We are a start-up that supplies robotics laboratories working on disaster response. Our users need a full-size, two-legged humanoid research robot that can work in places built for people.

1. Ten robots a year. The first two must be with users within nine months.
2. Build cost under USD 200,000 each, with little money tied up in tooling.
3. Standing height at most 1,650 mm, so that it loads upright into our van. It must walk through a doorway 900 mm clear.
4. At most 60 kg with its battery.
5. Climb industrial stairs with 200 mm risers, using the handrails. Where footing is poor, it must also be able to go on all fours.
6. Lift and carry 7 kg in each hand. Reach at least 650 mm from the shoulder to the middle of what it holds.
7. Hold rails, levers and hand tools. One hand must hold a power tool and work its trigger.
8. Measure the forces at both feet and both hands, for balance research.
9. See its surroundings in depth, ahead and to both sides, without turning its body.
10. Run for one hour on its battery at an average of 300 W. The supply is 48 V, so that our bench supplies can feed it and charge it in place.
11. A stop on the robot and one by radio must each cut power to the limbs, while the computers keep running.
12. Hang from our gantry by two slings with 8 mm shackles, on a 400 mm spreader bar.
13. Dry use, indoors and out, at 5 to 35 °C.
14. Laboratory technicians must be able to maintain it with hand tools.

The maker is a prototype works with welding, five-axis milling, printing, turning, sheet work, gear cutting and electronics assembly. It has regular suppliers for castings, mouldings, composites, forgings, heat treatment and finishing.

# The design

**What the stairs and the 7 kg ask**

I design for 52 kg. The hardest leg load is pushing up a 200 mm riser on one foot. With thigh and shank of 330 mm each, the hip-to-ankle distance shrinks from 660 to 460 mm. The knee then stands √(330² − 230²) = 237 mm off the load line, which asks 52 × 9.81 × 0.237 = 121 Nm.

In the arm, 7 kg is held 765 mm from the shoulder (300 + 310 + 155). That is 53 Nm from the load alone, and about 73 Nm with the arm's estimated weight.

The robot gets 33 driven axes: six in each leg, one in the waist, seven in each arm, three in the head, two grips and a trigger finger. The three hip axes meet in a point, and so do the two at the ankle and the three at shoulder and wrist. This keeps the limb calculations simple.

**Motors beside the joints**

A motor in line with its reducer is the simplest drive. At the knee it would reach 127 mm out from the leg's centre, or 215 mm from the robot's middle. The hanging hand begins at about 186 mm, so the two would meet. At the hip pitch, with 160:1, it would give only 0.12 × 160 × 0.75 = 14 Nm continuously.

I lay the motor across the limb instead and drive a flat strain wave reducer by a toothed belt. A 2.5:1 belt raises the torque to 36 Nm, and the leg's cover stays 64 mm from its centre. Nineteen joints use belts. Shoulder yaw and the wrists are driven directly.

For the 200 W motors, torque is taken as proportional to current: 4 A continuously and 16 A for two seconds, so the peak is four times the continuous value.

**Torque, joint by joint**

- **Knee:** one motor at 120:1 peaks at 108 Nm, short of 121. A 160:1 reducer would turn its input at 6,700 rpm for 250°/s, too fast for a greased size 25. Two motors therefore share one belt. They could give 216 Nm; I limit the joint to 170, under the reducer's 204. That also covers the 153 Nm of the same step with 7 kg in each hand. Continuously the joint gives 47, the reducer's rating. The belt pulls 170 / (120 × 0.75) / 0.0191 = 99 N, against 120 allowed.
- **Hip roll:** on one leg the body hangs 88.5 mm to the side, which asks 45 Nm, or 57 with 7 kg in each hand. The drive gives 47 continuously and 140 at peak.
- **Hip pitch:** a horizontal trunk, estimated at 32 kg and 0.3 m out, asks 94 Nm. With 7 kg in each hand, hanging from shoulders 0.38 m out, it asks 146. That is too much for one hip, so such lifts need both feet down. Each drive gives 36 continuously and 140 at peak.
- **Ankle:** the foot's edge sets the limit. Weight on the toe, 135 mm ahead, asks 69 Nm of 100; on the side edge, 71 mm out, 36 Nm of 80. With 7 kg in each hand these become 87 and 46 Nm. Both drives are rated at 28.
- **Hip yaw and waist:** the weight has no moment about their axes when upright. They have 18 Nm continuously and 60 at peak.
- **Shoulder pitch and roll:** 73 Nm against 28 continuous and 90 peak.
- **Shoulder yaw:** about 41 Nm with the elbow bent, against 24 and 50.
- **Elbow:** the load asks 7 × 9.81 × 0.465 = 32 Nm, about 39 with the forearm, against 21 and 50.
- **Wrist:** the load asks 10.6 Nm, or roughly 11.5 with the hand's own weight, against 12 continuous. The margin is thin.

Hip roll and pitch, knee, ankle, shoulder roll and elbow are forks, with the reducer's crossed-roller bearing on one side and a thin ball bearing on the other. Each hip yaw has a second bearing 61 mm below the reducer's. As a couple, the 140 Nm roll peak puts at most 2.3 kN on it.

**Limbs built from plate**

Cast limb shells would be stiff and need few screws, but left and right need separate patterns, each used ten times a year. The cost aim and the nine months decide for milling. A thigh is a 15 mm outer case and a 6 mm inner plate in 6061, joined by spacers and closed with bent 1.2 mm 5052 panels. The belts run in 9 mm pockets of the case, so they need no separate housing.

Milling from two faces asks for open pockets and rounded corners, mostly of 4.5 mm radius or more. Crosses, hip yokes, and knee and ankle brackets carry the joint torques in small sections, so they are 7075. The ankle base stays solid; its stress is estimated at 110 to 130 MPa, still to be tested. Where screw friction would not hold 1.5 times the peak torque, dowels take over.

Shafts and pins are turned, the pivot pins with seat and journal in one chucking so that both run true. Flat sheet covers are laser-cut. Arm sleeves and cable liners are printed in PA12, which needs no moulds.

**Hands that hold, and arms that walk**

Two fingers close against one. Each has three links, and two crossed straps curl it round the object. One gearmotor gives 7.6 Nm, shared by two geared shafts. At 46 mm from the shafts that is about 83 N from either side. The right hand has a fourth finger with its own motor, for a tool's trigger. The gears are 42CrMo4, quenched and tempered to about 30 HRC.

For all fours, the wrist folds through 180° and a rubber-tipped peg behind it meets the ground. The hand must then lie beside the forearm, so the forearm is set outboard. With the hand square to it and the fingers closed, about 7 mm remain; wide-open fingers would touch it. If the arms take half the weight, each peg carries 128 N. The elbow's 50 Nm peak holds that at up to 0.39 m of lever, but its continuous 21 Nm only up to 0.16 m.

**Feeling the ground**

Bought six-axis sensors would serve, but four per robot weigh on the cost. I mill spoked 7075 discs and bond four half-bridge gauges to each. On one foot, a 9 × 8 mm ankle spoke sees roughly 90 microstrain. That is a small signal, so each sensor has an amplifier close by. Four gauges give the force along the disc's axis and two tilting moments, enough to find the centre of pressure under a foot. They cannot separate side forces or twist.

**Power, sight and cables**

A 48 V, 8 Ah pack holds 384 Wh and sits in the chest. Sixteen identical two-channel drivers sit near their motors, so one run of power and CAN from board to board serves a whole limb. The head carries a tilting lidar and a depth camera, on pan and tilt servos. There is also an empty camera holder.

Outside loops would catch at a wrist that turns 170° each way. The wrist motors and reducers are therefore hollow, with the wires in a tube of 10 mm bore. At hip roll, ankle roll and elbow the cable passes through the 12 mm bore of the pivot pin, and plug housings too large for it go on after threading.

Reducers, motors, belts, bearings, servos, computers and battery are bought. The reducers' slim rings are made to order, which puts them first on the purchasing list.

**Building and servicing**

Pelvis and legs come first, then chest, head and arms. The long limb harnesses follow, and panels close last. Thigh and shank belts lie under screwed covers; the motor slides 1 mm either way in slots to set the tension. The hip and ankle roll belts are shut between case and cross, and pivot pins are pressed in.

**Check against the brief**

- **Volume, delivery:** no piece that we make needs a mould or casting pattern. Nine months depends on the reducers, whose delivery date has to be got from their maker.
- **Cost:** not costed; parts and work have to be priced against the USD 200,000 before release. Plate parts, one motor type in 19 places, one driver board and home-made force sensors serve it, though measuring side forces will cost us the last.
- **Size:** height met, at 1,466 mm, or 1,492 with the head tilted, of the 1,650 allowed. Width is 686 mm with arms hanging, and 863 mm with a full sideways shift from foot to foot. That leaves 18 mm a side in the doorway; turning the wrists 90° brings the forearms in front and gives more room. Walking through is to be tested.
- **Mass:** not yet shown. The estimate is 52 kg, and adding up pieces and wire gives some 2 kg more. Brakes and new force sensors may bring it to 59, close under the 60 allowed; to be weighed.
- **Stairs, all fours:** the knee's 170 Nm peak covers the 121 of a 200 mm step, and the 153 with both hands loaded. At 59 kg these become 137 and 170, and weight on the toe with both hands loaded asks 97 of the ankle's 100 Nm, so neither joint has anything to spare; to be tried at the final weight. The knee motors' heat over a whole flight, and a crawl that keeps the elbows within their 21 Nm, have to be worked out. Climbing by the handrails and going on all fours are to be tested.
- **Payload:** short lifts stay within the joints' peaks; to be tested. Missed as a continuous hold at full reach, where shoulder and elbow exceed their ratings and motor heat sets the time. Two loads held straight ahead at full reach also move the centre of mass at least 14 × 765 / 66 = 162 mm forward, past the toe at 135, so the robot must lean back or hold them closer. The motion computer is to work out motor heat from the drivers' currents, watch it and the centre of pressure, and draw the loads in and let the arms hang before either reaches its limit, as a level forearm still asks 39 Nm of an elbow rated at 21. I ask the buyer whether longer holds there are worth heavier arm drives.
- **Reach:** met, 765 mm against the 650 asked.
- **Force sensing:** missed in part, as side forces are not measured separately. On all fours the pegs load the wrists without passing through the hand sensors, so the arms' ground forces go unmeasured. Bought six-axis sensors must replace the discs, and each peg needs its own force cell; the wrist's thin margin has to be worked out again.
- **Grip and trigger, sight:** to be tested.
- **Running time:** 384 / 300 = 1.3 h by nominal capacity; to be tested with the brakes drawing the current that holds them open. Feeding and charging from the bench are not shown, as the model has no inlet. A usual 48 V pack of 13 lithium-ion cells needs 54.6 V to fill, so inlet and charger have to be designed.
- **Stops:** the radio receiver is drawn, and logic and computers have separate supplies. The button on the robot, and the two relays in series on which both stops must act, aren't in the model yet; to be added, then tested. A safe stop is missed: there are no brakes, so a stopped robot sinks unless it hangs from the gantry. That can crush someone: leg joints, shoulders and elbows need brakes that close without power, for which, together with the new force sensors, 59 − 54 = 5 kg are free, as the knee then needs its full 170 Nm on the stairs with both hands loaded. Locked legs can still topple, so slack slings stay on while anyone is within its fall.
- **Hoisting:** the shackles fit; the proof load is to be tested. Two M8 eyes of 20 mm bore stand 235 mm apart, and the wider bar leans the slings away from the head. As drawn they pull across the rings, which an eye bolt must not take, so the rings must be turned a quarter and locked there.
- **Environment:** dry use only, as knees, chest and head are open. Cooling at 35 °C is to be tested.
- **Maintenance:** missed in part. Hip and ankle roll drives and pivot pins need a press, and new wrist cables need soldering. Spanner-driven tools that pull pins and roll cases and press them back must therefore come with the robot, and are still to be made and tested; the pin puller reaches through the 12 mm bore and hooks behind the pin. At hip roll, ankle roll and elbow the cable is drawn out of the bore first, and a plug housing too large for it comes off its contacts. The wrist cables still need plugs that pass the 10 mm tube.

Two weak spots remain. Cables at hips, ankles, shoulders and wrists bend or twist more than is usual, so they are wearing parts. The legs can also meet when hip yaw or roll moves alone, so the controller must refuse any move that would bring them together.

**Next steps**

The model that follows has no brakes, stop button, stop relays, bench inlet, six-axis sensors, peg force cells or wrist plugs yet; all four steps hold up its release.

1. Choose the brakes, the stop's button and relays, the bench inlet and the charger, find room for them, as the elbow's motor leaves only 3 mm behind it, turn and lock the lifting rings, and try a stop in the slings.
2. Work out the knees' heat on the stairs and the crawl, program the watch on heat, balance and the legs' clearance, and try it with both loads.
3. Choose the force sensors, price the whole robot and get the reducers' delivery date.
4. Make and try the tools for pins and roll cases, find the plugs and get the buyer's answer.

design.py (build123d, millimetres) builds the pieces and their assembly, and ends with product, the parts list, where each made piece names the folder of its shop programs. Part 1 of 7:

FILE: design.py
import contextlib
import copy
import functools
import math
from collections import namedtuple

from build123d import *


X, Y, Z = Vector(1, 0, 0), Vector(0, 1, 0), Vector(0, 0, 1)  # the robot's left, its back, up

# Skeleton
HIP_SPAN, THIGH, SHANK, ANKLE_HEIGHT = 177, 330, 330, 120
SHOULDER_SPAN, SHOULDER_HEIGHT, UPPER_ARM, ELBOW_OFFSET, FOREARM = 460, 380, 300, 30, 310
NECK_Y, TILT_HEIGHT, LIDAR_DROP = -15, 555, 34

# Travel of each axis from the upright stance, and its speed in degrees a second
TRAVEL = {
    "hip yaw": (-90, 90, 150), "hip roll": (-30, 30, 150), "hip pitch": (-90, 90, 200), "knee": (-4, 150, 250),
    "ankle pitch": (-75, 95, 200), "ankle roll": (-20, 20, 150), "waist": (-160, 160, 120),
    "shoulder pitch": (-180, 180, 120), "shoulder roll": (-170, 15, 120), "shoulder yaw": (-170, 170, 150), "elbow": (-165, 0, 150),
    "wrist yaw": (-170, 170, 180), "wrist pitch": (-180, 90, 180), "wrist roll": (-160, 160, 180),
    "head pan": (-90, 90, 180), "head tilt": (-60, 60, 180), "lidar tilt": (-45, 45, 60),
}

HIP_BEND, KNEE_BEND = 30, 52
POSE = {
    **{f"{side} {axis}": angle for side in ("left", "right") for axis, angle in (("hip pitch", -HIP_BEND), ("knee", KNEE_BEND), ("ankle pitch", HIP_BEND - KNEE_BEND))},
    "left shoulder pitch": -130, "left shoulder roll": -15, "left shoulder yaw": 33, "left elbow": -127, "left wrist yaw": 16, "left wrist pitch": -43, "left wrist roll": 15,
    "right shoulder pitch": -154, "right shoulder roll": -15, "right shoulder yaw": 16, "right elbow": -117, "right wrist yaw": 6, "right wrist pitch": -47,
    "head pan": -6,
}

# Materials and finishes
AL, HARD_AL, SHEET_AL, STEEL = "aluminium 6061-T6", "aluminium 7075-T6", "aluminium 5052-H32", "stainless steel 303"
GEAR_STEEL = "alloy steel 42CrMo4"  # bar, quenched and tempered to about 30 HRC
BLACK, BRIGHT = "black anodised", "aluminium"
SHEET, BEND_R, COVER = 1.2, 1.5, 2  # bent panels, and flat covers with countersunk screws
LEAD_IN, PILOT_PLAY, RING_FIT, SLIDING_FIT, BOND_GAP = 0.3, 0.04, 0.005, 0.02, 0.03
LIGHT_PRESS, PRESS, PIVOT_PRESS, CAP_PRESS = 0.02, 0.03, 0.04, 0.09  # interference, by the size of the seat
POCKET_R = 4.5

# Metric threads: pitch, clearance hole, socket head and key
Thread = namedtuple("Thread", "pitch clearance head key")
METRIC = {2: Thread(0.4, 2.4, 3.8, 1.5), 2.5: Thread(0.45, 2.9, 4.5, 2), 3: Thread(0.5, 3.4, 5.5, 2.5), 4: Thread(0.7, 4.5, 7, 3),
          5: Thread(0.8, 5.5, 8.5, 4), 8: Thread(1.25, 9, 13, 6)}
CAP, BUTTON, SUNK = "Cap screw", "Button screw", "Countersunk screw"
NORM = {CAP: "ISO4762", BUTTON: "ISO7380", SUNK: "ISO10642"}

# A row of screws: the spots lie on the tapped face, "out" points to the heads, "grip" is what they clamp.
# Cap screws are of class 12.9; every screw in metal is set with medium thread locker.
Bolts = namedtuple("Bolts", "kind d length grip out spots")
Dowels = namedtuple("Dowels", "d length out spots")  # they stand one plate proud, and carry the torque that would make the screws slip
Disc = namedtuple("Disc", "u v r")  # a round end of an outline

# Ball bearings: bore, outside, width, outside of the inner ring
BEARINGS = {626: (6, 19, 6, 10.2), 684: (4, 9, 4, 5.6), 686: (6, 13, 5, 8.2), 688: (8, 16, 5, 10.6), 6803: (17, 26, 5, 19.9), 6809: (45, 58, 7, 49)}


def polar(r, angle, u=0, v=0):
    return u + r * math.cos(math.radians(angle)), v + r * math.sin(math.radians(angle))


def corners(u, v, about=(0, 0)):
    """The four corners of a rectangle of half sizes u and v."""
    return [(about[0] + a * u, about[1] + b * v) for a, b in ((1, 1), (-1, 1), (-1, -1), (1, -1))]


def flipped(v):
    return Vector(-v.X, v.Y, v.Z)


def frame(at, z, x=None):
    return Plane(tuple(at), x_dir=x, z_dir=z).location


def point(place, spot):
    return (place * Pos(Vector(spot))).position


def heading(place, way):
    return point(place, way) - place.position


def carried(place, row):
    """A row of screws taken along to a place."""
    return row._replace(out=heading(place, row.out), spots=[point(place, spot) for spot in row.spots])


# Drives. In a drive's frame z = 0 is the face of the case that carries the reducer, z runs into the case, x points to the motor.
Reducer = namedtuple("Reducer", "d length ring_circle hub hub_circle hub_thread hub_holes pilot bearing cam_seat rated peak hub_dowels", defaults=((),))
HOLLOW = "17 hollow"
REDUCERS = {  # strain wave units, as makers build them to order: the rings are slimmer than a catalogue's; size 17 has the long cup, or is flat and hollow
    25: Reducer(90, 24, 82, 60, 38, 5, range(0, 360, 60), 20, 686, 8, 47, 204, (90, 270)),
    20: Reducer(80, 21, 72, 50, 34, 5, range(0, 360, 45), 18, 686, 8, 28, 110, (67.5, 292.5)),
    17: Reducer(62, 28, 55, 42, 28, 4, range(0, 360, 60), 16, 684, 6, 24, 86),
    HOLLOW: Reducer(62, 20, 55, 42, 25, 3, [22.5 + a for a in range(0, 360, 45)], 16, None, 16, 16, 54),
}
RING, SPIGOT, SPIGOT_STEP, PILOT, CUP_DEPTH, NOSE_LIP = 10, 2, 4, 2, 9, 1
RING_DOWEL, DOWEL_SLOT = 165, 0.6  # the spigot centres a pinned ring, so its one dowel sits in a short radial slot and takes torque alone
HUB_DOWEL_PLAY = 0.1  # the pilot centres a hub; its dowels have room for their scatter, and bear if the screws slip in a fall
SIX, TWELVE, FOUR = range(30, 360, 60), range(0, 360, 30), range(45, 360, 90)
Motor = namedtuple("Motor", "name d length encoder shaft pilot circle thread torque")
LARGE, MEDIUM = Motor("Large", 30, 64, 10, 5, 14, 22, 3, 0.12), Motor("Medium", 30, 47, 10, 5, 14, 22, 3, 0.07)
FLAT, WIDE = Motor("Hollow", 45, 18, 3, 16, 22, 30, 2.5, 0.16), Motor("Wide", 40, 56, 6, 6, 16, 26, 3, 0.2)
HOLLOW_BORE, HOLLOW_ENCODER, HOLLOW_LEADS, CABLE_TUBE = 12.6, 30, 19, (12, 10, 50)  # the wrists' cables run through motor and reducer, in a tube: outside, bore, length
MOTOR_PILOT, SHAFT_FLAT, MOTOR_WALL = 1.5, 0.5, 3
MOTOR_HOLES, FAR_HOLES = (60, 180, 300), (60, 0, 300)  # those of a motor's six holes that a key reaches past the belt
TAKE_UP, PILOT_ROOM = 1, 0.8  # a motor slides this far either way in its slots, to tension its belt
FLOOR, CASE = 6, 15  # a case's floor, and its thickness with the belt pocket
INPUT_BEARING, BEARING_BOSS, PULLEY_BORE, COLLAR = 688, 22, 6, (10, 1.5)
END_FLOAT, WAVE_HEIGHT = 0.6, 1  # the room ahead of a nose bearing, which may stray by 0.2, and the free height of the washer in it
WAVE_WASHERS = {684: (8.7, 6.7, 0.1), 686: (12.7, 10, 0.15)}  # outside, bore and thickness, by the bearing
CAM_HUB, KEEPER_GAP = 12, 0.4  # the larger wave generators' hub, and the running gap behind a floating bearing ring
BELT_PITCH, BELT_BACK, PITCH_LINE, GROOVE, GROOVE_DEPTH = 3, 1.2, 0.38, 1.8, 1.14  # 3GT: a 6 mm belt may pull 120 N, the knee's pulls 99 at its peak
BELT_SPAN, PULLEY_SPAN, PINION = (7.5, 13.5), (6.5, 14.6), 16
FLANGE, FLANGE_DISC, FLANGE_RISE = 1, 0.5, 1.5
IDLER, IDLER_SETBACK, IDLER_COLLAR = 626, 22, 9

# Size and ratio of the reducer, motor, teeth of pulley and belt, peak torque; "behind": the motor sits on the far side of the belt; "home": the angle of its switch;
# "idlers" bend the belt further round the pinions; "pinned": where the screws' friction alone would be less than 1.5 times the peak;
# "edge": the joint's angle at which the magnet's end passes the switch
Drive = namedtuple("Drive", "size ratio motor pulley belt peak behind neck abreast ring hub home pinion idlers screws pinned edge",
                   defaults=(False, 0, (0,), SIX, None, 0, PINION, (), MOTOR_HOLES, (), 0))
CROSS_RING = (0, 30, 150, 180, 210, 330)
GEARING = {
    "waist": Drive(20, 100, LARGE, 32, 70, 60, behind=True, home=300),
    "hip yaw": Drive(20, 100, LARGE, 32, 70, 60, hub=FOUR),
    "hip roll": Drive(25, 160, LARGE, 52, 63, 140, behind=True, ring=CROSS_RING, home=165, screws=FAR_HOLES, pinned=("ring", "hub")),
    "hip pitch": Drive(25, 160, LARGE, 40, 100, 140, ring=TWELVE, home=45, pinned=("hub",)),
    "knee": Drive(25, 120, LARGE, 40, 124, 170, neck=19, abreast=(0, 34), ring=TWELVE, home=15, idlers=(2, 32), screws=FAR_HOLES, pinned=("hub",), edge=20),
    "ankle pitch": Drive(20, 160, LARGE, 40, 91, 100, hub=FOUR, home=300, pinned=("ring", "hub")),
    "ankle roll": Drive(20, 160, LARGE, 40, 55, 80, behind=True, ring=CROSS_RING, home=195, screws=FAR_HOLES, pinned=("ring",)),
    "shoulder pitch": Drive(20, 160, LARGE, 40, 55, 90, behind=True, ring=(0, 30, 60, 120, 180, 240, 270, 300), home=210),
    "shoulder roll": Drive(20, 160, LARGE, 40, 67, 90, ring=(*SIX, 120, 240), edge=-30),
    "shoulder yaw": Drive(17, 160, WIDE, 0, 0, 50, home=45),
    "elbow": Drive(17, 160, MEDIUM, 40, 67, 50, edge=-45),
    "wrist yaw": Drive(HOLLOW, 100, FLAT, 0, 0, 35, home=180),
    "wrist pitch": Drive(HOLLOW, 100, FLAT, 0, 0, 35, edge=-45),
    "wrist roll": Drive(HOLLOW, 100, FLAT, 0, 0, 35, home=180),
}
EFFICIENCY = 0.75
# These pairs have their dowel holes reamed through both at assembly.
REAMED_TOGETHER = [["Shoulder base", "Shoulder case"], ["Shoulder base", "Shoulder cheek"], ["Hip yoke", "Hip cheek"],
                   ["Ankle base", "Ankle front bracket"], ["Ankle base", "Ankle back bracket"],
                   *[pair for side in ("Left", "Right") for pair in (
                       [f"{side} hip cross", "Hip roll case"], [f"{side} ankle cross", "Ankle roll case"],
                       [f"{side} knee bracket", f"{side} shank case"], [f"{side} knee bracket", f"{side} shank plate"],
                       [f"{side} arm case", "Arm post"], [f"{side} arm plate", "Arm post"], [f"{side} arm case", f"{side} arm plate"])]]
HOME_SWITCH, HOME_GAP, HOME_MAGNET, HOME_ARC = (5, 7, 2.8), 1.5, 1, 180

# What the limbs share
PLATE, WEB = 6, 2.5  # inner plates, and the floor of their pockets
PIVOT_BEARING, PIVOT_SEAT, PIVOT_BORE, PIVOT_HEAD, PIVOT_GAP = 6803, 16, 12, (19.6, 1.5), 3
SPACER_D, SPACER_SINK = 14, 1
CAP_D, CAP_HEIGHT, CAP_CIRCLE = 54, 6, 42
RETAINER_D, RETAINER_CIRCLE = 40, 33
FAN, FAN_DEPTH, FAN_HOLES, FAN_THROAT, GUARD_WIRE = 40, 10, 32, 37, 1.2
DRIVER, DRIVER_HOLES, PCB, LIFT, TIER = (50, 70), (43.5, 63), 1.6, 6, 18


def pitch_radius(teeth):
    return teeth * BELT_PITCH / math.tau


def wheels(drive, reach):
    """The pitch circles in the belt's order; an idler runs on the belt's back, and its radius counts as negative."""
    idlers = [Disc(reach - IDLER_SETBACK, v, PITCH_LINE - BELT_BACK - BEARINGS[IDLER][1] / 2) for v in drive.idlers]
    return [Disc(0, 0, pitch_radius(drive.pulley)), *idlers[:1], *[Disc(reach, v, pitch_radius(drive.pinion)) for v in drive.abreast], *idlers[1:]]


@functools.cache
def reach(drive):
    """The distance from reducer to motor at which the belt is taut."""
    def length(distance):
        ring = wheels(drive, distance)
        spans = [(math.dist(a[:2], b[:2]), math.atan2(b.v - a.v, b.u - a.u), a.r - b.r) for a, b in zip(ring, ring[1:] + ring[:1])]
        ways = [way + math.asin(step / span) for span, way, step in spans]
        return sum(math.sqrt(span ** 2 - step ** 2) for span, _, step in spans) + sum(w.r * ((ways[k] - ways[k - 1]) % math.copysign(math.tau, w.r)) for k, w in enumerate(ring))
    return min((tenths / 10 for tenths in range(800 if drive.idlers else 300, 1300)), key=lambda distance: abs(length(distance) - drive.belt * BELT_PITCH))


# Pelvis; heights count from the hip centres
DECK = (158, 158 + CASE)
PELVIS_FRONT, PELVIS_BACK = [(-130, 0), (-130, -26), (-56, -82), (56, -82), (130, -26), (130, 0)], [(130, 0), (130, 34), (76, 125), (-76, 125), (-130, 34), (-130, 0)]
PELVIS_COVER, RING_SLOT, COVER_SEAM = (92, 174), (DECK[0] - RING, DECK[0]), 0.3
YAW_DRIVE = Plane((HIP_SPAN / 2, 0, DECK[0]), x_dir=(*polar(1, 225), 0), z_dir=Z).location
WAIST_DRIVE = Plane((0, 0, DECK[1]), x_dir=Y, z_dir=-Z).location
MOTOR_PLATE, MOTOR_PLATE_HOLES = (34, 60), (9, 24)
DECK_WINDOW = ((-30, 30), (86, 112))  # for the cables
LINER, LINER_FLANGE = 2.5, 1.2
WAIST_GUARD, GUARD_GAP, GUARD_HEIGHT = (80.6, 88), 6, 20
SWITCH_WAY = point(WAIST_DRIVE, (*polar(42.5, GEARING["waist"].home), 0))  # two wires come up through the deck, and are then soldered to the waist's switch
PELVIS_FLOOR, PELVIS_POSTS = (90, 90 + PLATE), [(0, -48), (-42, 44), (42, 44)]
PELVIS_BOARDS = Plane((0, 0, PELVIS_FLOOR[1]), x_dir=-Y, z_dir=Z).location
LID_PLUG, LID_PLUG_SEAT = (24, 16), 20  # over each hip yaw belt's two wheels, to look at its run
LID_PLUGS = [point(YAW_DRIVE, (u, 0, CASE + COVER)) for u in (0, reach(GEARING["hip yaw"]))]
IMU, IMU_AT = (44, 24, 14), (0, -68)
LID_BOLTS = Bolts(SUNK, 2, 6, COVER, Z, [(x, y, DECK[1]) for x, y in ((52, -78), (125, 30), (72, 120))])
BELT_GUARD, GUARD_BOLTS = ((-27, 27), (-23, 51)), Bolts(BUTTON, 3, 6, SHEET, -Z, [(x, 16, DECK[0]) for x in (-23, 23)])
TAIL_BOLT, TAIL_LUG = Bolts(BUTTON, 3, 6, SHEET, Y, [(0, PELVIS_BACK[2][1], 100)]), ((-6, 6), (115, PELVIS_BACK[2][1]), (PELVIS_FLOOR[0], 104))
IMU_BOLTS = Bolts(CAP, 3, 8, 3, Z, [(s * 18, IMU_AT[1], PELVIS_FLOOR[1]) for s in (-1, 1)])

# Hip
SPINDLE_D, YOKE_TOP, YOKE_ARCH, YOKE_WIDTH, YOKE_DISC, YOKE_GRIP = 48, 82, 12, 50, 76, 7
YAW_BEARING, BELL_D, BELL_FOOT, BELL_FLANGE, BELL_NOTCH = 6809, 63, 88, 9, (10, 4)
BELL_LIP, BELL_OVERHANG = (82.4, 3), 1  # outside and height of its register, and how far its bore runs on below the bearing
YOKE_FRONT, YOKE_TAB = (-77, -70), (57, 63)
HIP_ROLL_DRIVE = Plane((0, -46, 0), x_dir=-Z, z_dir=Y).location
HIP_PIVOT = frame((0, YOKE_TAB[0], 0), Y, X)
HIP_CHEEK_BOLTS = Bolts(CAP, 4, 12, PLATE, Y, [(x, YOKE_TAB[0], 53) for x in (-17, 0, 17)])
HIP_DOWELS = Dowels(4, 12, Y, [(x, YOKE_TAB[0], 53) for x in (-8.5, 8.5)])

# A cross joins a roll and a pitch axis: its span in x and y, its half height, the side (up or down) on which the roll motor lies,
# and (x, z) of the dowels that hold the roll case in line with the pivot and carry its torque
Cross = namedtuple("Cross", "x y half side dowels")
HIP_CROSS = Cross((-46, 23), (-31, 48), 32, -1, ((-28, 22.5), (-23, -43)))
ANKLE_CROSS = Cross((-43, 21), (-26, 42), 27, 1, ((-24, -19), (-21.5, 41)))
CROSS_TAIL, CROSS_WALL, KEY_WAY, ROLL_CASE_WIDTH = 14, 56, 5, {"hip roll": 66, "ankle roll": 57}

# Thigh, from the hip centre: (y, z)
THIGH_CASE, THIGH_PLATE, HIP_END, PLATE_END = 47, -49, 45, 30
THIGH_FRONT = [(-47, -78), (-55, -100), (-55, -212), (-49, -255), (-38, -286)]
THIGH_BACK = [(15, -238), (46, -165), (46, -95), (42, -70)]
THIGH_BACK_PATH = [(11, -262), *THIGH_BACK]  # the back panel runs on into the hollow of the knee
THIGH_SPACERS, THIGH_FAN = [(-42, -108), (-11, -277)], (-12, -150)
THIGH_COVER_SCREWS = [(-10.5, 39.5), (-41, -40), (37, -40), (-50, -128), (41, -128), (-50, -190), (27, -198), (-38, -268), (-10.5, -369.5)]
HIP_PITCH_DRIVE = Plane((THIGH_CASE, 0, 0), x_dir=-Z, z_dir=X).location
KNEE_DRIVE = Plane((THIGH_CASE, 0, -THIGH), x_dir=Z, z_dir=X).location
THIGH_BOARDS = [Plane((THIGH_PLATE, *spot), x_dir=Y, z_dir=X).location for spot in ((-24, -208), (17.5, -137.5))]

# Shank, from the knee
SHANK_CASE, SHANK_PLATE, ANKLE_END = 42, -46, 40
SHANK_FRONT = [(-42, -49), (-52, -60), (-48, -243)]
SHANK_BACK = [(39, -222), (38, -170), (27, -100), (12, -60)]
SHANK_SPACERS, SHANK_FAN = [(-30, -228)], (-12, -150)
SHANK_COVER_SCREWS = [(-46, -76), (12, -76), (-45, -190), (33, -190), (-38, -262)]
KNEE_TABLE, KNEE_LUGS, KNEE_LUG_R = ((-41, 7), (-61, -49)), ((-38, -30), (-4, 4)), 28
KNEE_BOSS, KNEE_SEAT = 26, 15
ANKLE_PITCH_DRIVE = Plane((SHANK_CASE, 0, -SHANK), x_dir=(0, *polar(1, 79)), z_dir=X).location
SHANK_BOARD = Plane((SHANK_PLATE, -10, -150), x_dir=Y, z_dir=X).location
ANKLE_BOSS = (78, 5)

# Ankle and foot, from the ankle centre
ANKLE_ROLL_DRIVE = Plane((0, -41, 0), x_dir=Z, z_dir=Y).location
ANKLE_BASE, ANKLE_DISC = ((-25, 25), (-62, 45), (-90, -80)), 60
ANKLE_PIVOT = frame((0, ANKLE_BASE[1][1] + PLATE, 0), Y, X)
ANKLE_ROW = sum(ANKLE_BASE[2]) / 2
ANKLE_FRONT_BOLTS, ANKLE_BACK_BOLTS = (Bolts(CAP, 4, 14, PLATE, out, [(x, y, ANKLE_ROW) for x in (-17, 0, 17)]) for out, y in zip((-Y, Y), ANKLE_BASE[1]))
ANKLE_DOWELS = [Dowels(6, 16, out, [(x, y, ANKLE_ROW) for x in (-8.5, 8.5)]) for out, y in zip((-Y, Y), ANKLE_BASE[1])]
SENSOR_D, SENSOR_RIM, SENSOR_HUB, SENSOR_SPAN = 80, 58, 30, (-109, -90)
ANKLE_SPOKE, WRIST_SPOKE, SPOKE_LIFT, GAUGE = (9, 8), (6, 3), 2, (3, 5, 0.6)
GAUGE_SETBACK = 0.5  # from the hub's wall
SENSOR_HUB_BOLTS = Bolts(CAP, 4, 20, 12, -Z, [(*polar(10, a), SENSOR_SPAN[1]) for a in FOUR])
SENSOR_RIM_BOLTS = Bolts(CAP, 5, 12, 2.8, -Z, [(*polar(34.5, a), SENSOR_SPAN[0]) for a in SIX])
FOOT, FOOT_R, SOLE, FOOT_RIB, FOOT_WEB = ((-71, 71), (-135, 85)), 24, 3, 4, 3
FOOT_SPAN = (SOLE - ANKLE_HEIGHT, -105)
FOOT_RIBS_X, FOOT_RIBS_Y = (-24, 24), (-92, -48, 0, 48)
AMPLIFIER = (26, 18, 6)
FOOT_AMPLIFIER, GAUGE_WAY = Pos(0, -12, ANKLE_BASE[2][1]), (6, (0, 25))

# Chest; heights count from the hip centres
CHEST_HALF, CHEST_BASE, CHEST_TOP, TOP_DEPTH = 125, (194, 202), (418, 424), (-64, 158)
CHEST_INSIDE = CHEST_HALF - CASE
CHEST_SIDE = [(-62, CHEST_BASE[0], 4), (110, CHEST_BASE[0]), (110, 318, 3), (72, 326, 10), (72, CHEST_TOP[0]), (-62, CHEST_TOP[0])]
CHEST_FAN, SHOULDER_WAY = (4, 232), ((42, 64), (345, 385))
SHOULDER_PITCH_DRIVE = Plane((CHEST_HALF, 0, SHOULDER_HEIGHT), x_dir=-Y, z_dir=-X).location
CHEST_BOARD = Plane((CHEST_INSIDE, 24, 296), x_dir=Z, z_dir=-X).location
BASE_WINDOW = ((-30, 30), (52, 104))  # for the cables
TRAY_PATH, TRAY_TOP = [(124, 112), (88, 152), (-88, 152), (-124, 112)], 240
BACK_PLATE, BACK_FRAME = (110, 114), (146, 152)
BACK_FRAME_HALVES, BACK_FRAME_BAR, BAR = (88, 110), 322, 8
POWER_BOARD, POWER_HOLES = (156, 78), (148, 70)
POWER_PLACE = Plane((0, BACK_PLATE[1], 281), x_dir=-X, z_dir=Y).location
DISPLAY, DISPLAY_HOLES, DISPLAY_PLACE = (98, 60), (93, 55), Plane((0, BACK_PLATE[1], 362), x_dir=-X, z_dir=Y).location
BACK_FAN = Plane((74, BACK_PLATE[1], 364), x_dir=Z, z_dir=Y).location
BOX_HALF, BOX_DEPTH, BOX_TOP, BOX_LIP = 107, (-123, -64), 320, 234
BOX_FLOOR = CHEST_BASE[1] + SHEET
BOX_WAY = ((-112, -84), (284, 306))  # for the cables
COMPUTER_CARD, CARD_HOLES = (146, 102), (138, 94)  # a 3.5 inch single-board computer
CARD_PLACE = Plane((14, BOX_DEPTH[1], 261), x_dir=X, z_dir=-Y).location
BOX_FANS = [frame((BOX_HALF - PLATE, sum(BOX_DEPTH) / 2, CARD_PLACE.position.Z + s * (FAN + 1) / 2), -X, Z * s) for s in (1, -1)]  # they blow along the cooler's fins
GRILLE_SLOT, GRILLE_PITCH, GRILLE_LENGTHS = 6, 8, (24, 37, 37, 24)
MOTION_COMPUTER, MOTION_PLACE = (100, 52, 48), Pos(50, -85, BOX_TOP + SHEET)
RADIO, RADIO_PLACE = (60, 34, 28), Pos(35, -84, BOX_TOP + SHEET + MOTION_COMPUTER[2])
BATTERY, BATTERY_PLACE, STRAP, MAT = (150, 96, 110), Pos(0, -6, CHEST_BASE[1]), (40, 16), 1.5
BATTERY_PLAY, BATTERY_STOP, FOAM, FOAM_SQUEEZE, FOAM_X = 0.5, (70, 8, 14), (30, 40, 5), 1.4, 55
STRAP_TOP = MAT + BATTERY[2] + FOAM[2] - FOAM_SQUEEZE
STOP_BARS = [BATTERY_PLACE * Pos(0, s * ((BATTERY[1] + BATTERY_STOP[1]) / 2 + BATTERY_PLAY), 0) for s in (-1, 1)]
EYE_AT, EYE = (CHEST_HALF - CASE / 2, 32), (36, 20, 20)  # the eye of DIN 580 M8 on a long shank: outside, inside, thread length
NECK_BOX, STOP_RADIO, STOP_PLACE = (54, 99, 486), (70, 44, 24), Pos(0, 126, CHEST_TOP[1])
NECK_WAY = ((34, 74), (24, 60))  # for the cables

# The lines along which the chest's sheets are bent
STRAP_PATH = [(s * (BATTERY[0] / 2 + x), z) for s in (1, -1) for x, z in ((STRAP[1], 0), (2 * BATTERY_PLAY, 0), (2 * BATTERY_PLAY, STRAP_TOP))[::s]]
BOX_TRAY_PATH = [(BOX_DEPTH[0], BOX_LIP), (BOX_DEPTH[0], BOX_FLOOR), (BOX_DEPTH[1], BOX_FLOOR), (BOX_DEPTH[1], BOX_TOP)]
BOX_COVER_PATH = [(BOX_DEPTH[1] + SHEET, BOX_TOP), (BOX_DEPTH[0], BOX_TOP), (BOX_DEPTH[0], BOX_LIP + COVER_SEAM)]
NECK_BOX_PATH = [(TOP_DEPTH[1], CHEST_TOP[1]), (TOP_DEPTH[1], NECK_BOX[2]), NECK_BOX[1:], (NECK_BOX[1], CHEST_TOP[1] + 26)]  # open low in front, for the receiver and its plug

BASE_BOLTS = Bolts(CAP, 4, 20, CASE - 4.5, X, [(CHEST_INSIDE, y, sum(CHEST_BASE) / 2 + 1) for y in (-52, -28, 48, 96)])
TOP_BOLTS = Bolts(SUNK, 4, 14, PLATE, Z, [(EYE_AT[0], y, CHEST_TOP[0]) for y in (-52, -32, 60)])
BACK_PLATE_BOLTS = Bolts(CAP, 3, 10, 4, Y, [(EYE_AT[0], BACK_PLATE[0], z) for z in (250, 306)])
FRAME_FOOT_BOLTS = Bolts(SUNK, 3, 14, 8, -Z, [(x, sum(BACK_FRAME) / 2 - 0.5, CHEST_BASE[1]) for x in (-40, 40)])
FRAME_TOP_BOLTS = Bolts(SUNK, 3, 12, PLATE, Z, [(x, sum(BACK_FRAME) / 2, CHEST_TOP[0]) for x in (-106, 106)])
STRAP_BOLTS = Bolts(BUTTON, 4, 8, SHEET, Z, [(*c, CHEST_BASE[1]) for c in corners(BATTERY[0] / 2 + 11, 12, (0, BATTERY_PLACE.position.Y))])
STOP_BAR_BOLTS = Bolts(SUNK, 4, 16, CHEST_BASE[1] - CHEST_BASE[0], -Z, [(x, 0, 0) for x in (-20, 20)])  # from below: no head stands beside the cells
BOX_X = BOX_HALF - PLATE / 2
BOX_FOOT_BOLTS = Bolts(SUNK, 3, 16, 8 + SHEET, -Z, [(s * BOX_X, y, BOX_FLOOR) for s in (-1, 1) for y in (-108, -78)])
BOX_COVER_BOLTS = [Bolts(BUTTON, 3, 6, SHEET, Z, [(s * BOX_X, y, BOX_TOP) for s in (-1, 1) for y in (-112, -74)]),
                   Bolts(BUTTON, 3, 6, SHEET, -Y, [(s * BOX_X, BOX_DEPTH[0], z) for s in (-1, 1) for z in (245, 277, 309)])]
BOX_RAIL = ((BOX_DEPTH[0], BOX_DEPTH[0] + 8), (BOX_LIP - 3, BOX_LIP + 9))  # behind the seam of cover and tray
BOX_RAIL_BOLT = Bolts(SUNK, 3, 12, PLATE, X, [(BOX_HALF - PLATE, *[sum(span) / 2 for span in BOX_RAIL])])
BOX_SEAM_BOLTS = Bolts(BUTTON, 3, 6, SHEET, -Y, [(x, BOX_DEPTH[0], BOX_LIP + 4.5) for x in (-68, 0, 68)])
BOX_LIP_BOLTS = Bolts(BUTTON, 3, 6, SHEET, -Y, [(s * BOX_X, BOX_DEPTH[0], 220) for s in (-1, 1)])
CARD_BOLTS = carried(CARD_PLACE, Bolts(BUTTON, 3, 6, SHEET, -Z, [(*c, 0) for c in corners(CARD_HOLES[0] / 2, CARD_HOLES[1] / 2)]))
MOTION_BOLTS = Bolts(BUTTON, 3, 6, SHEET, -Z, [(*c, 0) for c in corners(40, 13)])
NECK_END_X = NECK_BOX[0] - PLATE / 2
NECK_BOX_BOLTS = Bolts(BUTTON, 3, 6, SHEET, Y, [(NECK_END_X, TOP_DEPTH[1], z) for z in (CHEST_TOP[1] + 14, NECK_BOX[2] - 14)])
NECK_END_BOLTS = Bolts(SUNK, 3, 12, PLATE, -Z, [(NECK_END_X, y, CHEST_TOP[1]) for y in (110, 140)])
STOP_BOLTS = Bolts(CAP, 3, 10, PLATE, -Z, [(x, 0, 0) for x in (-28, 28)])

# Shoulder, from its centre
SHOULDER_HUB = CHEST_HALF + REDUCERS[20].length - SHOULDER_SPAN / 2
SHOULDER_BASE, SHOULDER_HALF, SHOULDER_END = (SHOULDER_HUB, SHOULDER_HUB + 8), 27, 40
SHOULDER_FRONT, SHOULDER_BACK, SHOULDER_GRIP = -45, 39, 3
SHOULDER_ROLL_DRIVE = Plane((0, SHOULDER_FRONT, 0), x_dir=-X, z_dir=-Y).location
SHOULDER_CAP, SHOULDER_CAP_SEAT = (78, 13), (62, 2)
SHOULDER_ROW = sum(SHOULDER_BASE) / 2
SHOULDER_CASE_BOLTS, SHOULDER_CHEEK_BOLTS = (Bolts(kind, 4, 14, PLATE, out, [(SHOULDER_ROW, y, z) for z in (-10, 10)])
                                             for kind, out, y in ((CAP, -Y, SHOULDER_FRONT), (SUNK, Y, SHOULDER_BACK)))
SHOULDER_DOWELS = [Dowels(4, 12, out, [(SHOULDER_ROW, y, z) for z in (-21, 21)]) for out, y in ((-Y, SHOULDER_FRONT), (Y, SHOULDER_BACK))]
SHOULDER_COVER_BOLTS = Bolts(SUNK, 2, 6, COVER, -Y, [(x, SHOULDER_FRONT - CASE, z) for x, z in ((36, 0), (-18, 31), (-18, -31), (-66, 22.5), (-66, -22.5))])
BLOCK_R, BLOCK_FOOT = 26, (22, -34)

# Upper arm, from the shoulder centre
SHOULDER_YAW_DRIVE = Plane((0, 0, BLOCK_FOOT[1] - REDUCERS[17].length), x_dir=X, z_dir=-Z).location
POST, POST_WALL, POST_R, POST_SPAN, POST_SPIGOT = 60, 4, 6, (-158, -72), 12
POST_FLANGE, SPIGOT_R = (62, 24), 11  # the corners leave a way for the switch's leads
POST_MOUTH = (53, 3)  # milled, as the tube's own bore strays too far to locate the flange
CABLE_WAY, POST_WAY, PLATE_WAY, ELBOW_WAY = 14, (15, -116), (-24, -248), (-13, -3.5)  # holes for the bus
FINGER_WAY = (24, -7, -143)  # to the driver's plugs: diameter, x, z
ARM_CASE, ARM_PLATE, ARM_TOP, ARM_HALF, ELBOW_END, ELBOW_LUG = POST / 2, -POST / 2, -128, 34, 31, 25
ARM_FRONT, ARM_BACK = [(-ARM_HALF, ARM_TOP), (-ARM_HALF, -255)], [(11, -289), (ARM_HALF, -266, 30), (ARM_HALF, ARM_TOP)]
SLEEVE, SLEEVE_TOP, SLEEVE_R, SLEEVE_WALL = 66, -42, (2, 12, 22), 1.85  # its width at the shoulder, and its corners from the arm's box upward
SLEEVE_BOLT = Bolts(SUNK, 3, 8, (SLEEVE - POST_FLANGE[0]) / 2, X, [(POST_FLANGE[0] / 2, 0, POST_SPAN[1] + 5)])
ELBOW_AT = (-ELBOW_OFFSET, -UPPER_ARM)
ELBOW_DRIVE = Plane((ARM_CASE, *ELBOW_AT), x_dir=(0, *polar(1, 45)), z_dir=X).location
ARM_BOARD = Plane((ARM_PLATE, -8, -194), x_dir=Y, z_dir=X).location
ELBOW_CAP, BEVEL = (30, 21, 10.5), 1.5  # over the belt: its radii at pulley and pinion, and its height
ELBOW_CAP_BOLTS = Bolts(SUNK, 2, 16, ELBOW_CAP[2], Z, [(-25.5, 0, FLOOR), (reach(GEARING["elbow"]) + 17, 0, FLOOR)])
FLANGE_BOLTS = [carried(Rot(0, 0, turn), Bolts(SUNK, 3, 10, (POST - POST_MOUTH[0]) / 2, X, [(POST_MOUTH[0] / 2, y, POST_SPAN[1] - POST_SPIGOT / 2) for y in (-13, 13)])) for turn in range(0, 360, 90)]
POST_INSIDE, ARM_ROW, NUT_PLATE = POST / 2 - POST_WALL, ARM_TOP - 15.5, (47.6, 25)
ARM_CASE_BOLTS, ARM_PLATE_BOLTS = (Bolts(SUNK, 4, 16, PLATE + POST_WALL, out, [(out.X * POST_INSIDE, *c) for c in corners(15, 7.5, (0, ARM_ROW))]) for out in (X, -X))
ARM_DOWELS = [Dowels(6, 16, out, [(out.X * POST / 2, y, ARM_ROW) for y in (-19, 19)]) for out in (X, -X)]

# Elbow link, from the elbow
MODULE_HALF, WRIST_GRIP, LEAD_WAY = REDUCERS[HOLLOW].d / 2, 5, 4  # what the three wrist axes share
ELBOW_HALF, ELBOW_DRUM, ELBOW_FLOOR, ELBOW_TOP = 27, 24, -40, 4
ELBOW_BACK = [(ELBOW_OFFSET + MODULE_HALF, ELBOW_FLOOR + 4), (40, ELBOW_TOP)]
ELBOW_ROOM, ELBOW_WELL = ((-21, 21), (-34, 2)), ((-14, 14), (19, 53), (ELBOW_FLOOR, -29))  # for the cables
ELBOW_GUARD, GUARD_ARC = (32, 1.5), (40, 238)  # width and thickness; from and to
YAW_HOUSING, NECK_R = 29, 14
WRIST_YAW_DRIVE = Plane((0, ELBOW_OFFSET, ELBOW_FLOOR - YAW_HOUSING), x_dir=X, z_dir=Z).location

# Forearm, from where its axis passes the elbow
WRIST_HALF, FOREARM_HALF, FOREARM_CASE = 32, 28.8, 101
FOREARM_INSIDE, BRACKET_SEAT = WRIST_HALF + REDUCERS[HOLLOW].length, WRIST_YAW_DRIVE.position.Z - REDUCERS[HOLLOW].length
BRACKET, BRACKET_FOOT, BRACKET_WEB, BRACKET_BORE, BRACKET_LUG, CHANNEL = (-119, -106), -130, 4, 46, 13, 15
TONGUE = FOREARM_INSIDE + 2  # bracket and drum reach into the shells, clear of their bends
SHELL_SPAN, DRUM_TOP, DRUM_FLOOR, FOREARM_END_R, DRUM_WINDOW = (-273, BRACKET[0]), -262, 9, 24, 40
WRIST_PITCH_DRIVE = Plane((FOREARM_INSIDE, 0, -FOREARM), x_dir=Z, z_dir=X).location
FOREARM_BOARDS = Plane((FOREARM_CASE, 3, -196), x_dir=-Y, z_dir=-X).location
BRACKET_BOLTS = Bolts(SUNK, 4, 14, PLATE, X, [(FOREARM_CASE, *c) for c in corners(21, 6, (0, (BRACKET_FOOT + BRACKET[1]) / 2))])
CHANNEL_BOLTS = Bolts(SUNK, 2, 6, COVER, -Z, [(x, y, BRACKET[0]) for x in (-20, 42) for y in (-20, 20)])
DRUM_BOLTS = Bolts(SUNK, 4, 14, PLATE, X, [(FOREARM_CASE, s * y, z - FOREARM) for s in (-1, 1) for y, z in ((23, 42), (21, -21))])
FOREARM_COVER_BOLTS = Bolts(SUNK, 3, 12, PLATE, X, [(FOREARM_CASE + PLATE, y, z - FOREARM) for y, z in ((-24, 22), (24, 22), (0, -26))])
SHELL_PATH = [(FOREARM_CASE + PLATE, FOREARM_HALF), (FOREARM_INSIDE, FOREARM_HALF), (FOREARM_INSIDE, COVER_SEAM / 2)]
SHELL_MIDDLE = sum(SHELL_SPAN) / 2
SHELL_BOLTS, SHELL_TOP_BOLT, SHELL_FOOT_BOLT = SHELL_ROWS = [Bolts(BUTTON, 3, 6, SHEET, Y, [(x, FOREARM_HALF, SHELL_MIDDLE + z) for z in levels])
                                                             for x, levels in ((FOREARM_CASE + PLATE / 2, (60, 0, -60)), (TONGUE + 4, (71.5,)), (TONGUE + 4, (-71.5,)))]

# Wrist, from its centre
WRIST_SPAN, WRIST_LID, WRIST_WALL = (-34, 28), 4, 4
WRIST_ROLL_DRIVE = Pos(0, 0, WRIST_SPAN[0])
WRIST_LID_BOLTS = Bolts(SUNK, 3, 10, WRIST_LID, Z, [(*c, WRIST_SPAN[1]) for c in corners(27.5, 27.5)])
PEG, PEG_COLLAR, PEG_TIP = (16, 46), (26, 14), (17, 18)
PEG_BOLT = Bolts(SUNK, 5, 14, WRIST_LID, -Z, [(0, 0, 0)])
PEG_PLACE = Pos(0, 0, WRIST_SPAN[1] + WRIST_LID)

# Hand, from the wrist centre
HAND_SIDE, HAND_HALF, HAND_CHEEK, HAND_TOP, HAND_SHOULDER, HAND_TIP = 41, 44, 4, -38, -117, (28, -130)
PAYLOAD, GRASP = 7, -155  # kilograms in one hand, and the middle of what it holds
HAND_INSIDE = HAND_HALF - HAND_CHEEK
WRIST_SENSOR, WRIST_SENSOR_SPAN = (66, 52, 33), (-66, WRIST_SPAN[0] - REDUCERS[HOLLOW].length)  # outside, rim, hub
PALM, PALM_WINDOW = (WRIST_SENSOR_SPAN[0] - PLATE, WRIST_SENSOR_SPAN[0]), 48
PALM_BOLTS = Bolts(SUNK, 3, 12, PLATE, -Z, [(*polar(29.5, a), PALM[1]) for a in range(0, 360, 90)])
HAND_CHEEK_BOLTS = Bolts(SUNK, 3, 10, HAND_CHEEK, Y, [(x, HAND_INSIDE, sum(PALM) / 2) for x in (-26, 26)])
HAND_COVER_BOLTS = Bolts(BUTTON, 3, 6, SHEET, X, [(HAND_SIDE, y, sum(PALM) / 2) for y in (-16, 16)])
MODULE, FINGER_TEETH, PINION_TEETH, BACKLASH, GEAR_SPAN = 0.8, 45, 18, 0.08, (32.5, 38.5)
GRIP_MOTOR, GRIP_SHAFT, GRIP_PILOT, GRIP_LUG, GRIP_TORQUE = (22, 61), 6, 10, (29, 32), 3.2
FINGER_X = MODULE * FINGER_TEETH / 2
GRIP_AT = (FINGER_X, PALM[0] - GRIP_MOTOR[0] / 2 - 1)
FINGER_AT = (FINGER_X, GRIP_AT[1] - MODULE * (FINGER_TEETH + PINION_TEETH) / 2)
GRIP_PLACE = Plane((GRIP_AT[0], GRIP_LUG[0], GRIP_AT[1]), x_dir=-Z, z_dir=Y).location
GRIP_BOLTS = Bolts(SUNK, 2, 6, GRIP_LUG[1] - GRIP_LUG[0], Z, [(*polar(8.5, a), 0) for a in (0, 120, 240)])
FINGER_SHAFT, SHAFT_STEP, JOURNAL, BUSH, STEP_AT = 10, 6, 5, 7, -16
FINGER_FLAT, FLAT_PLAY, RUNNING_PLAY = 4, 0.12, 0.05  # the flat that drives the fingers, from the shaft's axis
FINGER_PLACES, THUMB_PLACE, TRIGGER_PLACE = (24, -9.5), -9.5, 24
TRIGGER_SEAT, TRIGGER_FLATS, TRIGGER_COLLAR = 12, 9, (14, 2)  # the gear's seat, its width across the flats, and the collar behind it
FINGER_WIDTH, FINGER_R, FINGER_HUB, PHALANGES, LAP = 12, 6, 9, (34, 26, 23), 0.1  # the links overlap by halves, with that much play
ANCHOR, ROD, FINGER_PIN, PIN_HEAD, EYE_R, LINK_THICK = (34, -94), 5, 3, (6, 0.8), 3.5, 2
KNUCKLE_PIN, KNUCKLE_HEAD = 4, (7, 0.8)  # its seat and its head
Crank = namedtuple("Crank", "r angle link")  # on the palm's side of a knuckle, and the length of the link that works it
CRANKS, KNUCKLE_LUG = (Crank(9, 60, 50), Crank(7, 90, 29.5)), 8
HAND_COVER_PATH = [(HAND_SIDE, HAND_SHOULDER + 4), (HAND_SIDE, HAND_TOP), (COVER_SEAM, HAND_TOP)]
FINGER_SHUT, FINGER_SPREAD, FINGER_OPEN, STOP_ROD, HEEL_R = 12, 28, 37, (0, -122), 3
PAD, CABLE_BUSH, BUSH_FOOT = (10, 11, 3), (3.4, 6), -63  # the bush's bore and length

# Head. A servo's frame lies on its horn's face, its case runs toward +y.
SERVO, SERVO_NOSE, HORN, HORN_CIRCLE, HORN_PILOT, SERVO_HOLES = (40, 61, 34), 13, (28, 3), 22, 10, (17, (20, 42))
SERVO_DEPTH = SERVO[2] + HORN[1]
PAN_SERVO = Pos(0, NECK_Y, CHEST_TOP[1] + SERVO_DEPTH)
NECK_FOOT = PAN_SERVO.position.Z
NECK_HALF, NECK_DEPTH, UPRIGHT, UPRIGHT_FOOT, STRUT = 81, 32, 5, 22, 16
HEAD_HALF = NECK_HALF - SERVO_DEPTH
TILT_SERVO = Plane((HEAD_HALF, 0, TILT_HEIGHT), x_dir=Y, z_dir=-X).location
UPRIGHT_BOLTS = Bolts(CAP, 3, 12, UPRIGHT, X, [(NECK_HALF, y, NECK_FOOT + PLATE / 2) for y in (-7, 7)])
AXLE_D, AXLE_BOLT = 12, Bolts(BUTTON, 5, 14, UPRIGHT, -X, [(-NECK_HALF, 0, TILT_HEIGHT)])

# From the tilt axis
SHELF = ((-77, -25), (45, 49))
HEAD_POST = [(STRUT / 2, 18, 6), (STRUT / 2, SHELF[1][0], 12), (-52, SHELF[1][0]), (-52, 35, 3), (-STRUT / 2, 33, 8), (-STRUT / 2, 18, 6)]
SHELF_BOLTS = Bolts(SUNK, 3, 10, 4, Z, [(HEAD_HALF - PLATE / 2, y, SHELF[1][0]) for y in (-47, -30)])
LIDAR_SERVO = Plane((HORN[1] - HEAD_HALF, 0, -LIDAR_DROP), x_dir=-Y, z_dir=X).location
CAMERA, CAMERA_PLACE = (178, 36, 32), Pos(0, -62, SHELF[1][1])
CAMERA_BOLTS = Bolts(CAP, 3, 10, 4, -Z, [(x, 0, 0) for x in (-15, 15)])
HOLDER_HALF, HOLDER_BOLTS = 37, Bolts(CAP, 3, 10, PLATE, Z, [(x, -30, SHELF[1][1]) for x in (-25, 25)])
HOLDER = [(-25, 49), (-25, 55), (-36, 55, 2), (-36, 87, 4), (-65, 87, 2), (-65, 131, 8), (-86, 131, 1), (-86, 127, 1), (-69, 127, 6), (-69, 105, 6), (-86, 105, 1), (-86, 100, 1),
          (-83, 100), (-83, 82), (-42, 82, 2), (-42, 49)]

# From the lidar's axis
LIDAR, LIDAR_BASE, CRADLE, CRADLE_SIDE = (60, 87), 40, 4, (-36, -31)
LIDAR_BOLTS = Bolts(SUNK, 3, 8, CRADLE, Z, [(*c, LIDAR[1] / 2) for c in corners(20, 20)])

# Supply: volts, and amperes without end; a large motor's peak of 16 A lasts two seconds
VOLTS, PACK_AMPS, LEG_AMPS, ARM_AMPS, MOTOR_AMPS = 48, 30, 12, 3, 4

# The boards' sockets: family, nets pin by pin, middle of the mouth, and the way it faces
Socket = namedtuple("Socket", "family nets at facing")
MICRO_FIT, JST_GH, PIN_ROW, PEG_ROW = "Micro-Fit", "JST GH", 9.4, 5.08  # Molex 43045: first pins and pegs behind the mouth
PEGS = {8: (-2.35, 2.35), 10: (-3.85, 3.85)}  # by the number of pins; smaller headers have one
SENSOR_PINS, FAN_PINS = ["+12V", "CAN_H", "CAN_L", "GND"], ["+12V", "GND"]
MOTOR_PINS = {n: [f"HOME{n}", "GND", "+3V3", f"ANGLE{n}", f"B{n}", f"U{n}", f"V{n}", f"W{n}", "GND", f"A{n}"] for n in (1, 2)}  # supply pins part the phases from the encoder's lines


def bus_socket(can, limb, at, facing):
    """One CAN pair, one pair for logic and sensors, and two pairs for the motors."""
    logic, motors = (f"{limb}_LOGIC", limb) if limb else ("LOGIC", "+48V")
    return Socket(MICRO_FIT, [f"{can}_H", "GND", "GND", "GND", f"{can}_L", logic, motors, motors], at, facing)


DRIVER_SOCKETS = {"J1": bus_socket("CAN", None, (10.1, 35), 90), "J2": bus_socket("CAN", None, (-10.1, -35), 270),
                  "J3": Socket(MICRO_FIT, MOTOR_PINS[1], (-8.6, 35), 90), "J4": Socket(MICRO_FIT, MOTOR_PINS[2], (8.6, -35), 270),
                  "J5": Socket(JST_GH, SENSOR_PINS, (25, 2.5), 0), "J6": Socket(JST_GH, FAN_PINS, (-25, -4), 180)}
POWER_SOCKETS = {
    "J3": bus_socket("LEGS", "LEFT_LEG", (-45, -39), 270), "J4": bus_socket("LEGS", "RIGHT_LEG", (-27, -39), 270),
    "J5": bus_socket("ARMS", "LEFT_ARM", (-78, -17.5), 180), "J6": bus_socket("ARMS", "RIGHT_ARM", (78, -17.5), 0),
    "J7": Socket(MICRO_FIT, ["LEGS_H", "LEGS_L", "ARMS_H", "ARMS_L", "GND", "RADIO", "MOTION", "PERCEPTION", "GND", "GND"], (78, 16), 0),
    "J8": Socket(MICRO_FIT, ["HEAD_A", "HEAD_B", "GND", "SERVOS", "LIDAR", "GND"], (-78, 16), 180),
    "J9": Socket(MICRO_FIT, ["STOP", "ARMED", "CHAIN", "GND"], (-78, -1), 180), "J10": Socket(JST_GH, ["GND", "+5V", "SDA", "SCL"], (55, 39), 90),
    "J11": Socket(JST_GH, ["FANS", "GND"], (-65, 39), 90), "J12": Socket(JST_GH, ["FANS", "GND"], (65, 39), 90)}

# Screwed tie mounts: the piece and body that carry each, its spot, the way it faces and the way the bundle runs
Tie = namedtuple("Tie", "host body spot out along")
TIE_MOUNT, TIE_FLOOR = (9, 12, 4.6), 2.2

TIES = {
    "waist top": Tie("Chest base", "chest", (0, 110, CHEST_BASE[1]), Z, Y),
    "waist foot": Tie("Pelvis deck", "pelvis", (0, 118, DECK[0]), -Z, X),
    "pelvis": Tie("Pelvis deck", "pelvis", (78, 50, DECK[0]), -Z, X),
    "yoke": Tie("Hip cheek", "yoke", (0, YOKE_TAB[0], 32), Y, X),
    "hip": Tie("Hip cross", "hip", (-26, HIP_CROSS.y[0] + FLOOR, -10), Y, Z),
    "thigh top": Tie("Thigh plate", "thigh", (THIGH_PLATE, -24, -100), X, Z),
    "thigh foot": Tie("Thigh plate", "thigh", (THIGH_PLATE, -31, -276), X, Z),
    "knee": Tie("Knee bracket", "shank", (KNEE_LUGS[0][1], -17, -40), X, Z),
    "shank": Tie("Shank plate", "shank", (SHANK_PLATE, -10, -226), X, Z),
    "ankle": Tie("Ankle cross", "ankle", (-23, ANKLE_CROSS.y[0] + FLOOR, 10), Y, Z),
    "heel": Tie("Ankle back bracket", "foot", (0, ANKLE_BASE[1][1] + PLATE, -38), Y, Z),
    "chest": Tie("Chest side", "chest", (CHEST_INSIDE, 53, 336), -X, Z),
    "chest side": Tie("Chest side", "chest", (CHEST_INSIDE, 62, 262), -X, Y),
    "chest back": Tie("Chest side", "chest", (CHEST_INSIDE, 28, 346), -X, Y),
    "chest front": Tie("Chest side", "chest", (CHEST_INSIDE, -42, 336), -X, Y),
    "shoulder": Tie("Shoulder cheek", "shoulder yoke", (-66, SHOULDER_BACK + PLATE, 0), Y, X),
    "block": Tie("Shoulder block", "shoulder", (0, 20.5, BLOCK_FOOT[1] + PLATE), Z, X),
    "post": Tie("Arm post", "upper arm", (POST / 2, 0, -92), X, Z),
    "arm": Tie("Arm plate", "upper arm", (ARM_PLATE - PLATE, -24, -268), -X, Z),
    "elbow": Tie("Elbow housing", "elbow link", (-7, ELBOW_DRUM, -19), Y, Z),
    "forearm top": Tie("Forearm bracket", "forearm", (66, 0, BRACKET[1] - BRACKET_WEB), -Z, X),
    "forearm foot": Tie("Forearm case", "forearm", (FOREARM_CASE, 8, -274), -X, Z),
    "wrist": Tie("Wrist block", "wrist", (WRIST_WALL - WRIST_HALF, 0, 14), X, Y),
    "chest top": Tie("Chest top", "chest", (-54, 16, CHEST_TOP[1]), Z, Y),
    "neck": Tie("Neck bar", "neck", (-64, 0, NECK_FOOT), -Z, Y),
    "neck back": Tie("Neck bar", "neck", (56, 5, NECK_FOOT + PLATE), Z, X),
    "upright": Tie("Axle upright", "neck", (-NECK_HALF - UPRIGHT, 0, 526), -X, Z),
    "head": Tie("Bearing head post", "head", (-HEAD_HALF, 0, 22), -X, Y),
}
TIE_SIDES = {**dict.fromkeys(("waist top", "waist foot", "chest top", "neck", "neck back", "upright", "head"), ""), "chest back": "right", "chest front": "right"}  # the others stand on both

# Free lengths between the ends and ties of each harness, run by run
CUT_LENGTHS = {
    "Battery": [110], "Display": [50], "Radio stop": [270], "Computers": [140, 75, 140, 150, 190], "Radio link": [175], "Computer link": [195],
    "Head": [285, 360, 350, 85, 80, 180, 130, 125, 140, 95, 90, 65, 125, 135, 175], "Waist": [70, 160, 60, 215, 270], "Waist motor": [10, 125, 165],
    "Inertial unit": [60], "Left hip yaw motor": [10, 76, 65], "Left hip": [100, 230, 195, 90, 175, 120, 120, 105], "Left hip pitch motor": [10, 95, 165],
    "Left thigh": [90], "Left thigh fan": [120], "Left knee motor": [10, 60, 75], "Left second knee motor": [80], "Left knee": [28, 145, 80],
    "Left ankle pitch motor": [10, 155, 185], "Left shank fan": [130], "Left ankle": [36, 185, 105, 100, 145, 100, 100], "Left arm feed": [85, 120],
    "Left chest fan": [60], "Left back fan": [31], "Left shoulder pitch motor": [10, 95, 165], "Left shoulder": [10, 65, 88, 290, 85, 155, 160, 90, 90],
    "Left shoulder yaw motor": [40, 205], "Left elbow motor": [10, 92, 95], "Left elbow": [13, 60, 110, 52, 172, 55, 54, 82], "Left wrist pitch motor": [9, 80, 77],
    "Left forearm": [46], "Left hand": [9, 190, 55, 120, 175, 120, 93, 83, 15, 32, 33], "Right hip yaw motor": [10, 60, 65],
    "Right hip": [90, 235, 195, 90, 230, 105, 128, 105], "Right hip pitch motor": [10, 95, 165], "Right thigh": [115], "Right thigh fan": [120],
    "Right knee motor": [10, 65, 75], "Right second knee motor": [85], "Right knee": [34, 145, 75], "Right ankle pitch motor": [10, 160, 180], "Right shank fan": [135],
    "Right ankle": [37, 185, 105, 95, 145, 100, 100], "Right arm feed": [85, 145], "Right chest fan": [60], "Right back fan": [31],
    "Right shoulder pitch motor": [10, 105, 165], "Right shoulder": [10, 85, 82, 270, 85, 160, 170, 100, 90], "Right shoulder yaw motor": [51, 205],
    "Right elbow motor": [10, 90, 95], "Right elbow": [13, 70, 105, 52, 172, 55, 52, 82], "Right wrist pitch motor": [9, 90, 77], "Right forearm": [46],
    "Right hand": [9, 195, 50, 120, 175, 120, 91, 83, 15, 32, 33, 33], "Ankle gauge 1": [84], "Ankle gauge 2": [50], "Ankle gauge 3": [76], "Ankle gauge 4": [124],
    "Wrist gauge 1": [28], "Wrist gauge 2": [44], "Wrist gauge 3": [28], "Wrist gauge 4": [44], "Computer fan 1": [41], "Computer fan 2": [41],
}


# ---------------------------------------------------------------- Features

Bore = namedtuple("Bore", "kind at into d depth")  # a drilled, reamed, tapped, counterbored or countersunk hole
PIECES, MAKERS, BORES = {}, {}, []
FROM_BASE = (Align.CENTER, Align.CENTER, Align.MIN)


def piece(**entry):
    """Enters a piece in the parts list, and keeps the table of its holes with its shape."""
    def enter(make):
        @functools.cache
        @functools.wraps(make)
        def made():
            first = len(BORES)
            part = make()
            made.bores = BORES[first:]
            del BORES[first:]
            return part
        folder = make.__name__.removeprefix("make_")
        name = folder.replace("_", " ").capitalize()
        PIECES[name], MAKERS[name] = entry if "bought" in entry else {"folder": folder, "material": AL, "finish": BLACK, **entry}, made
        return made
    return enter
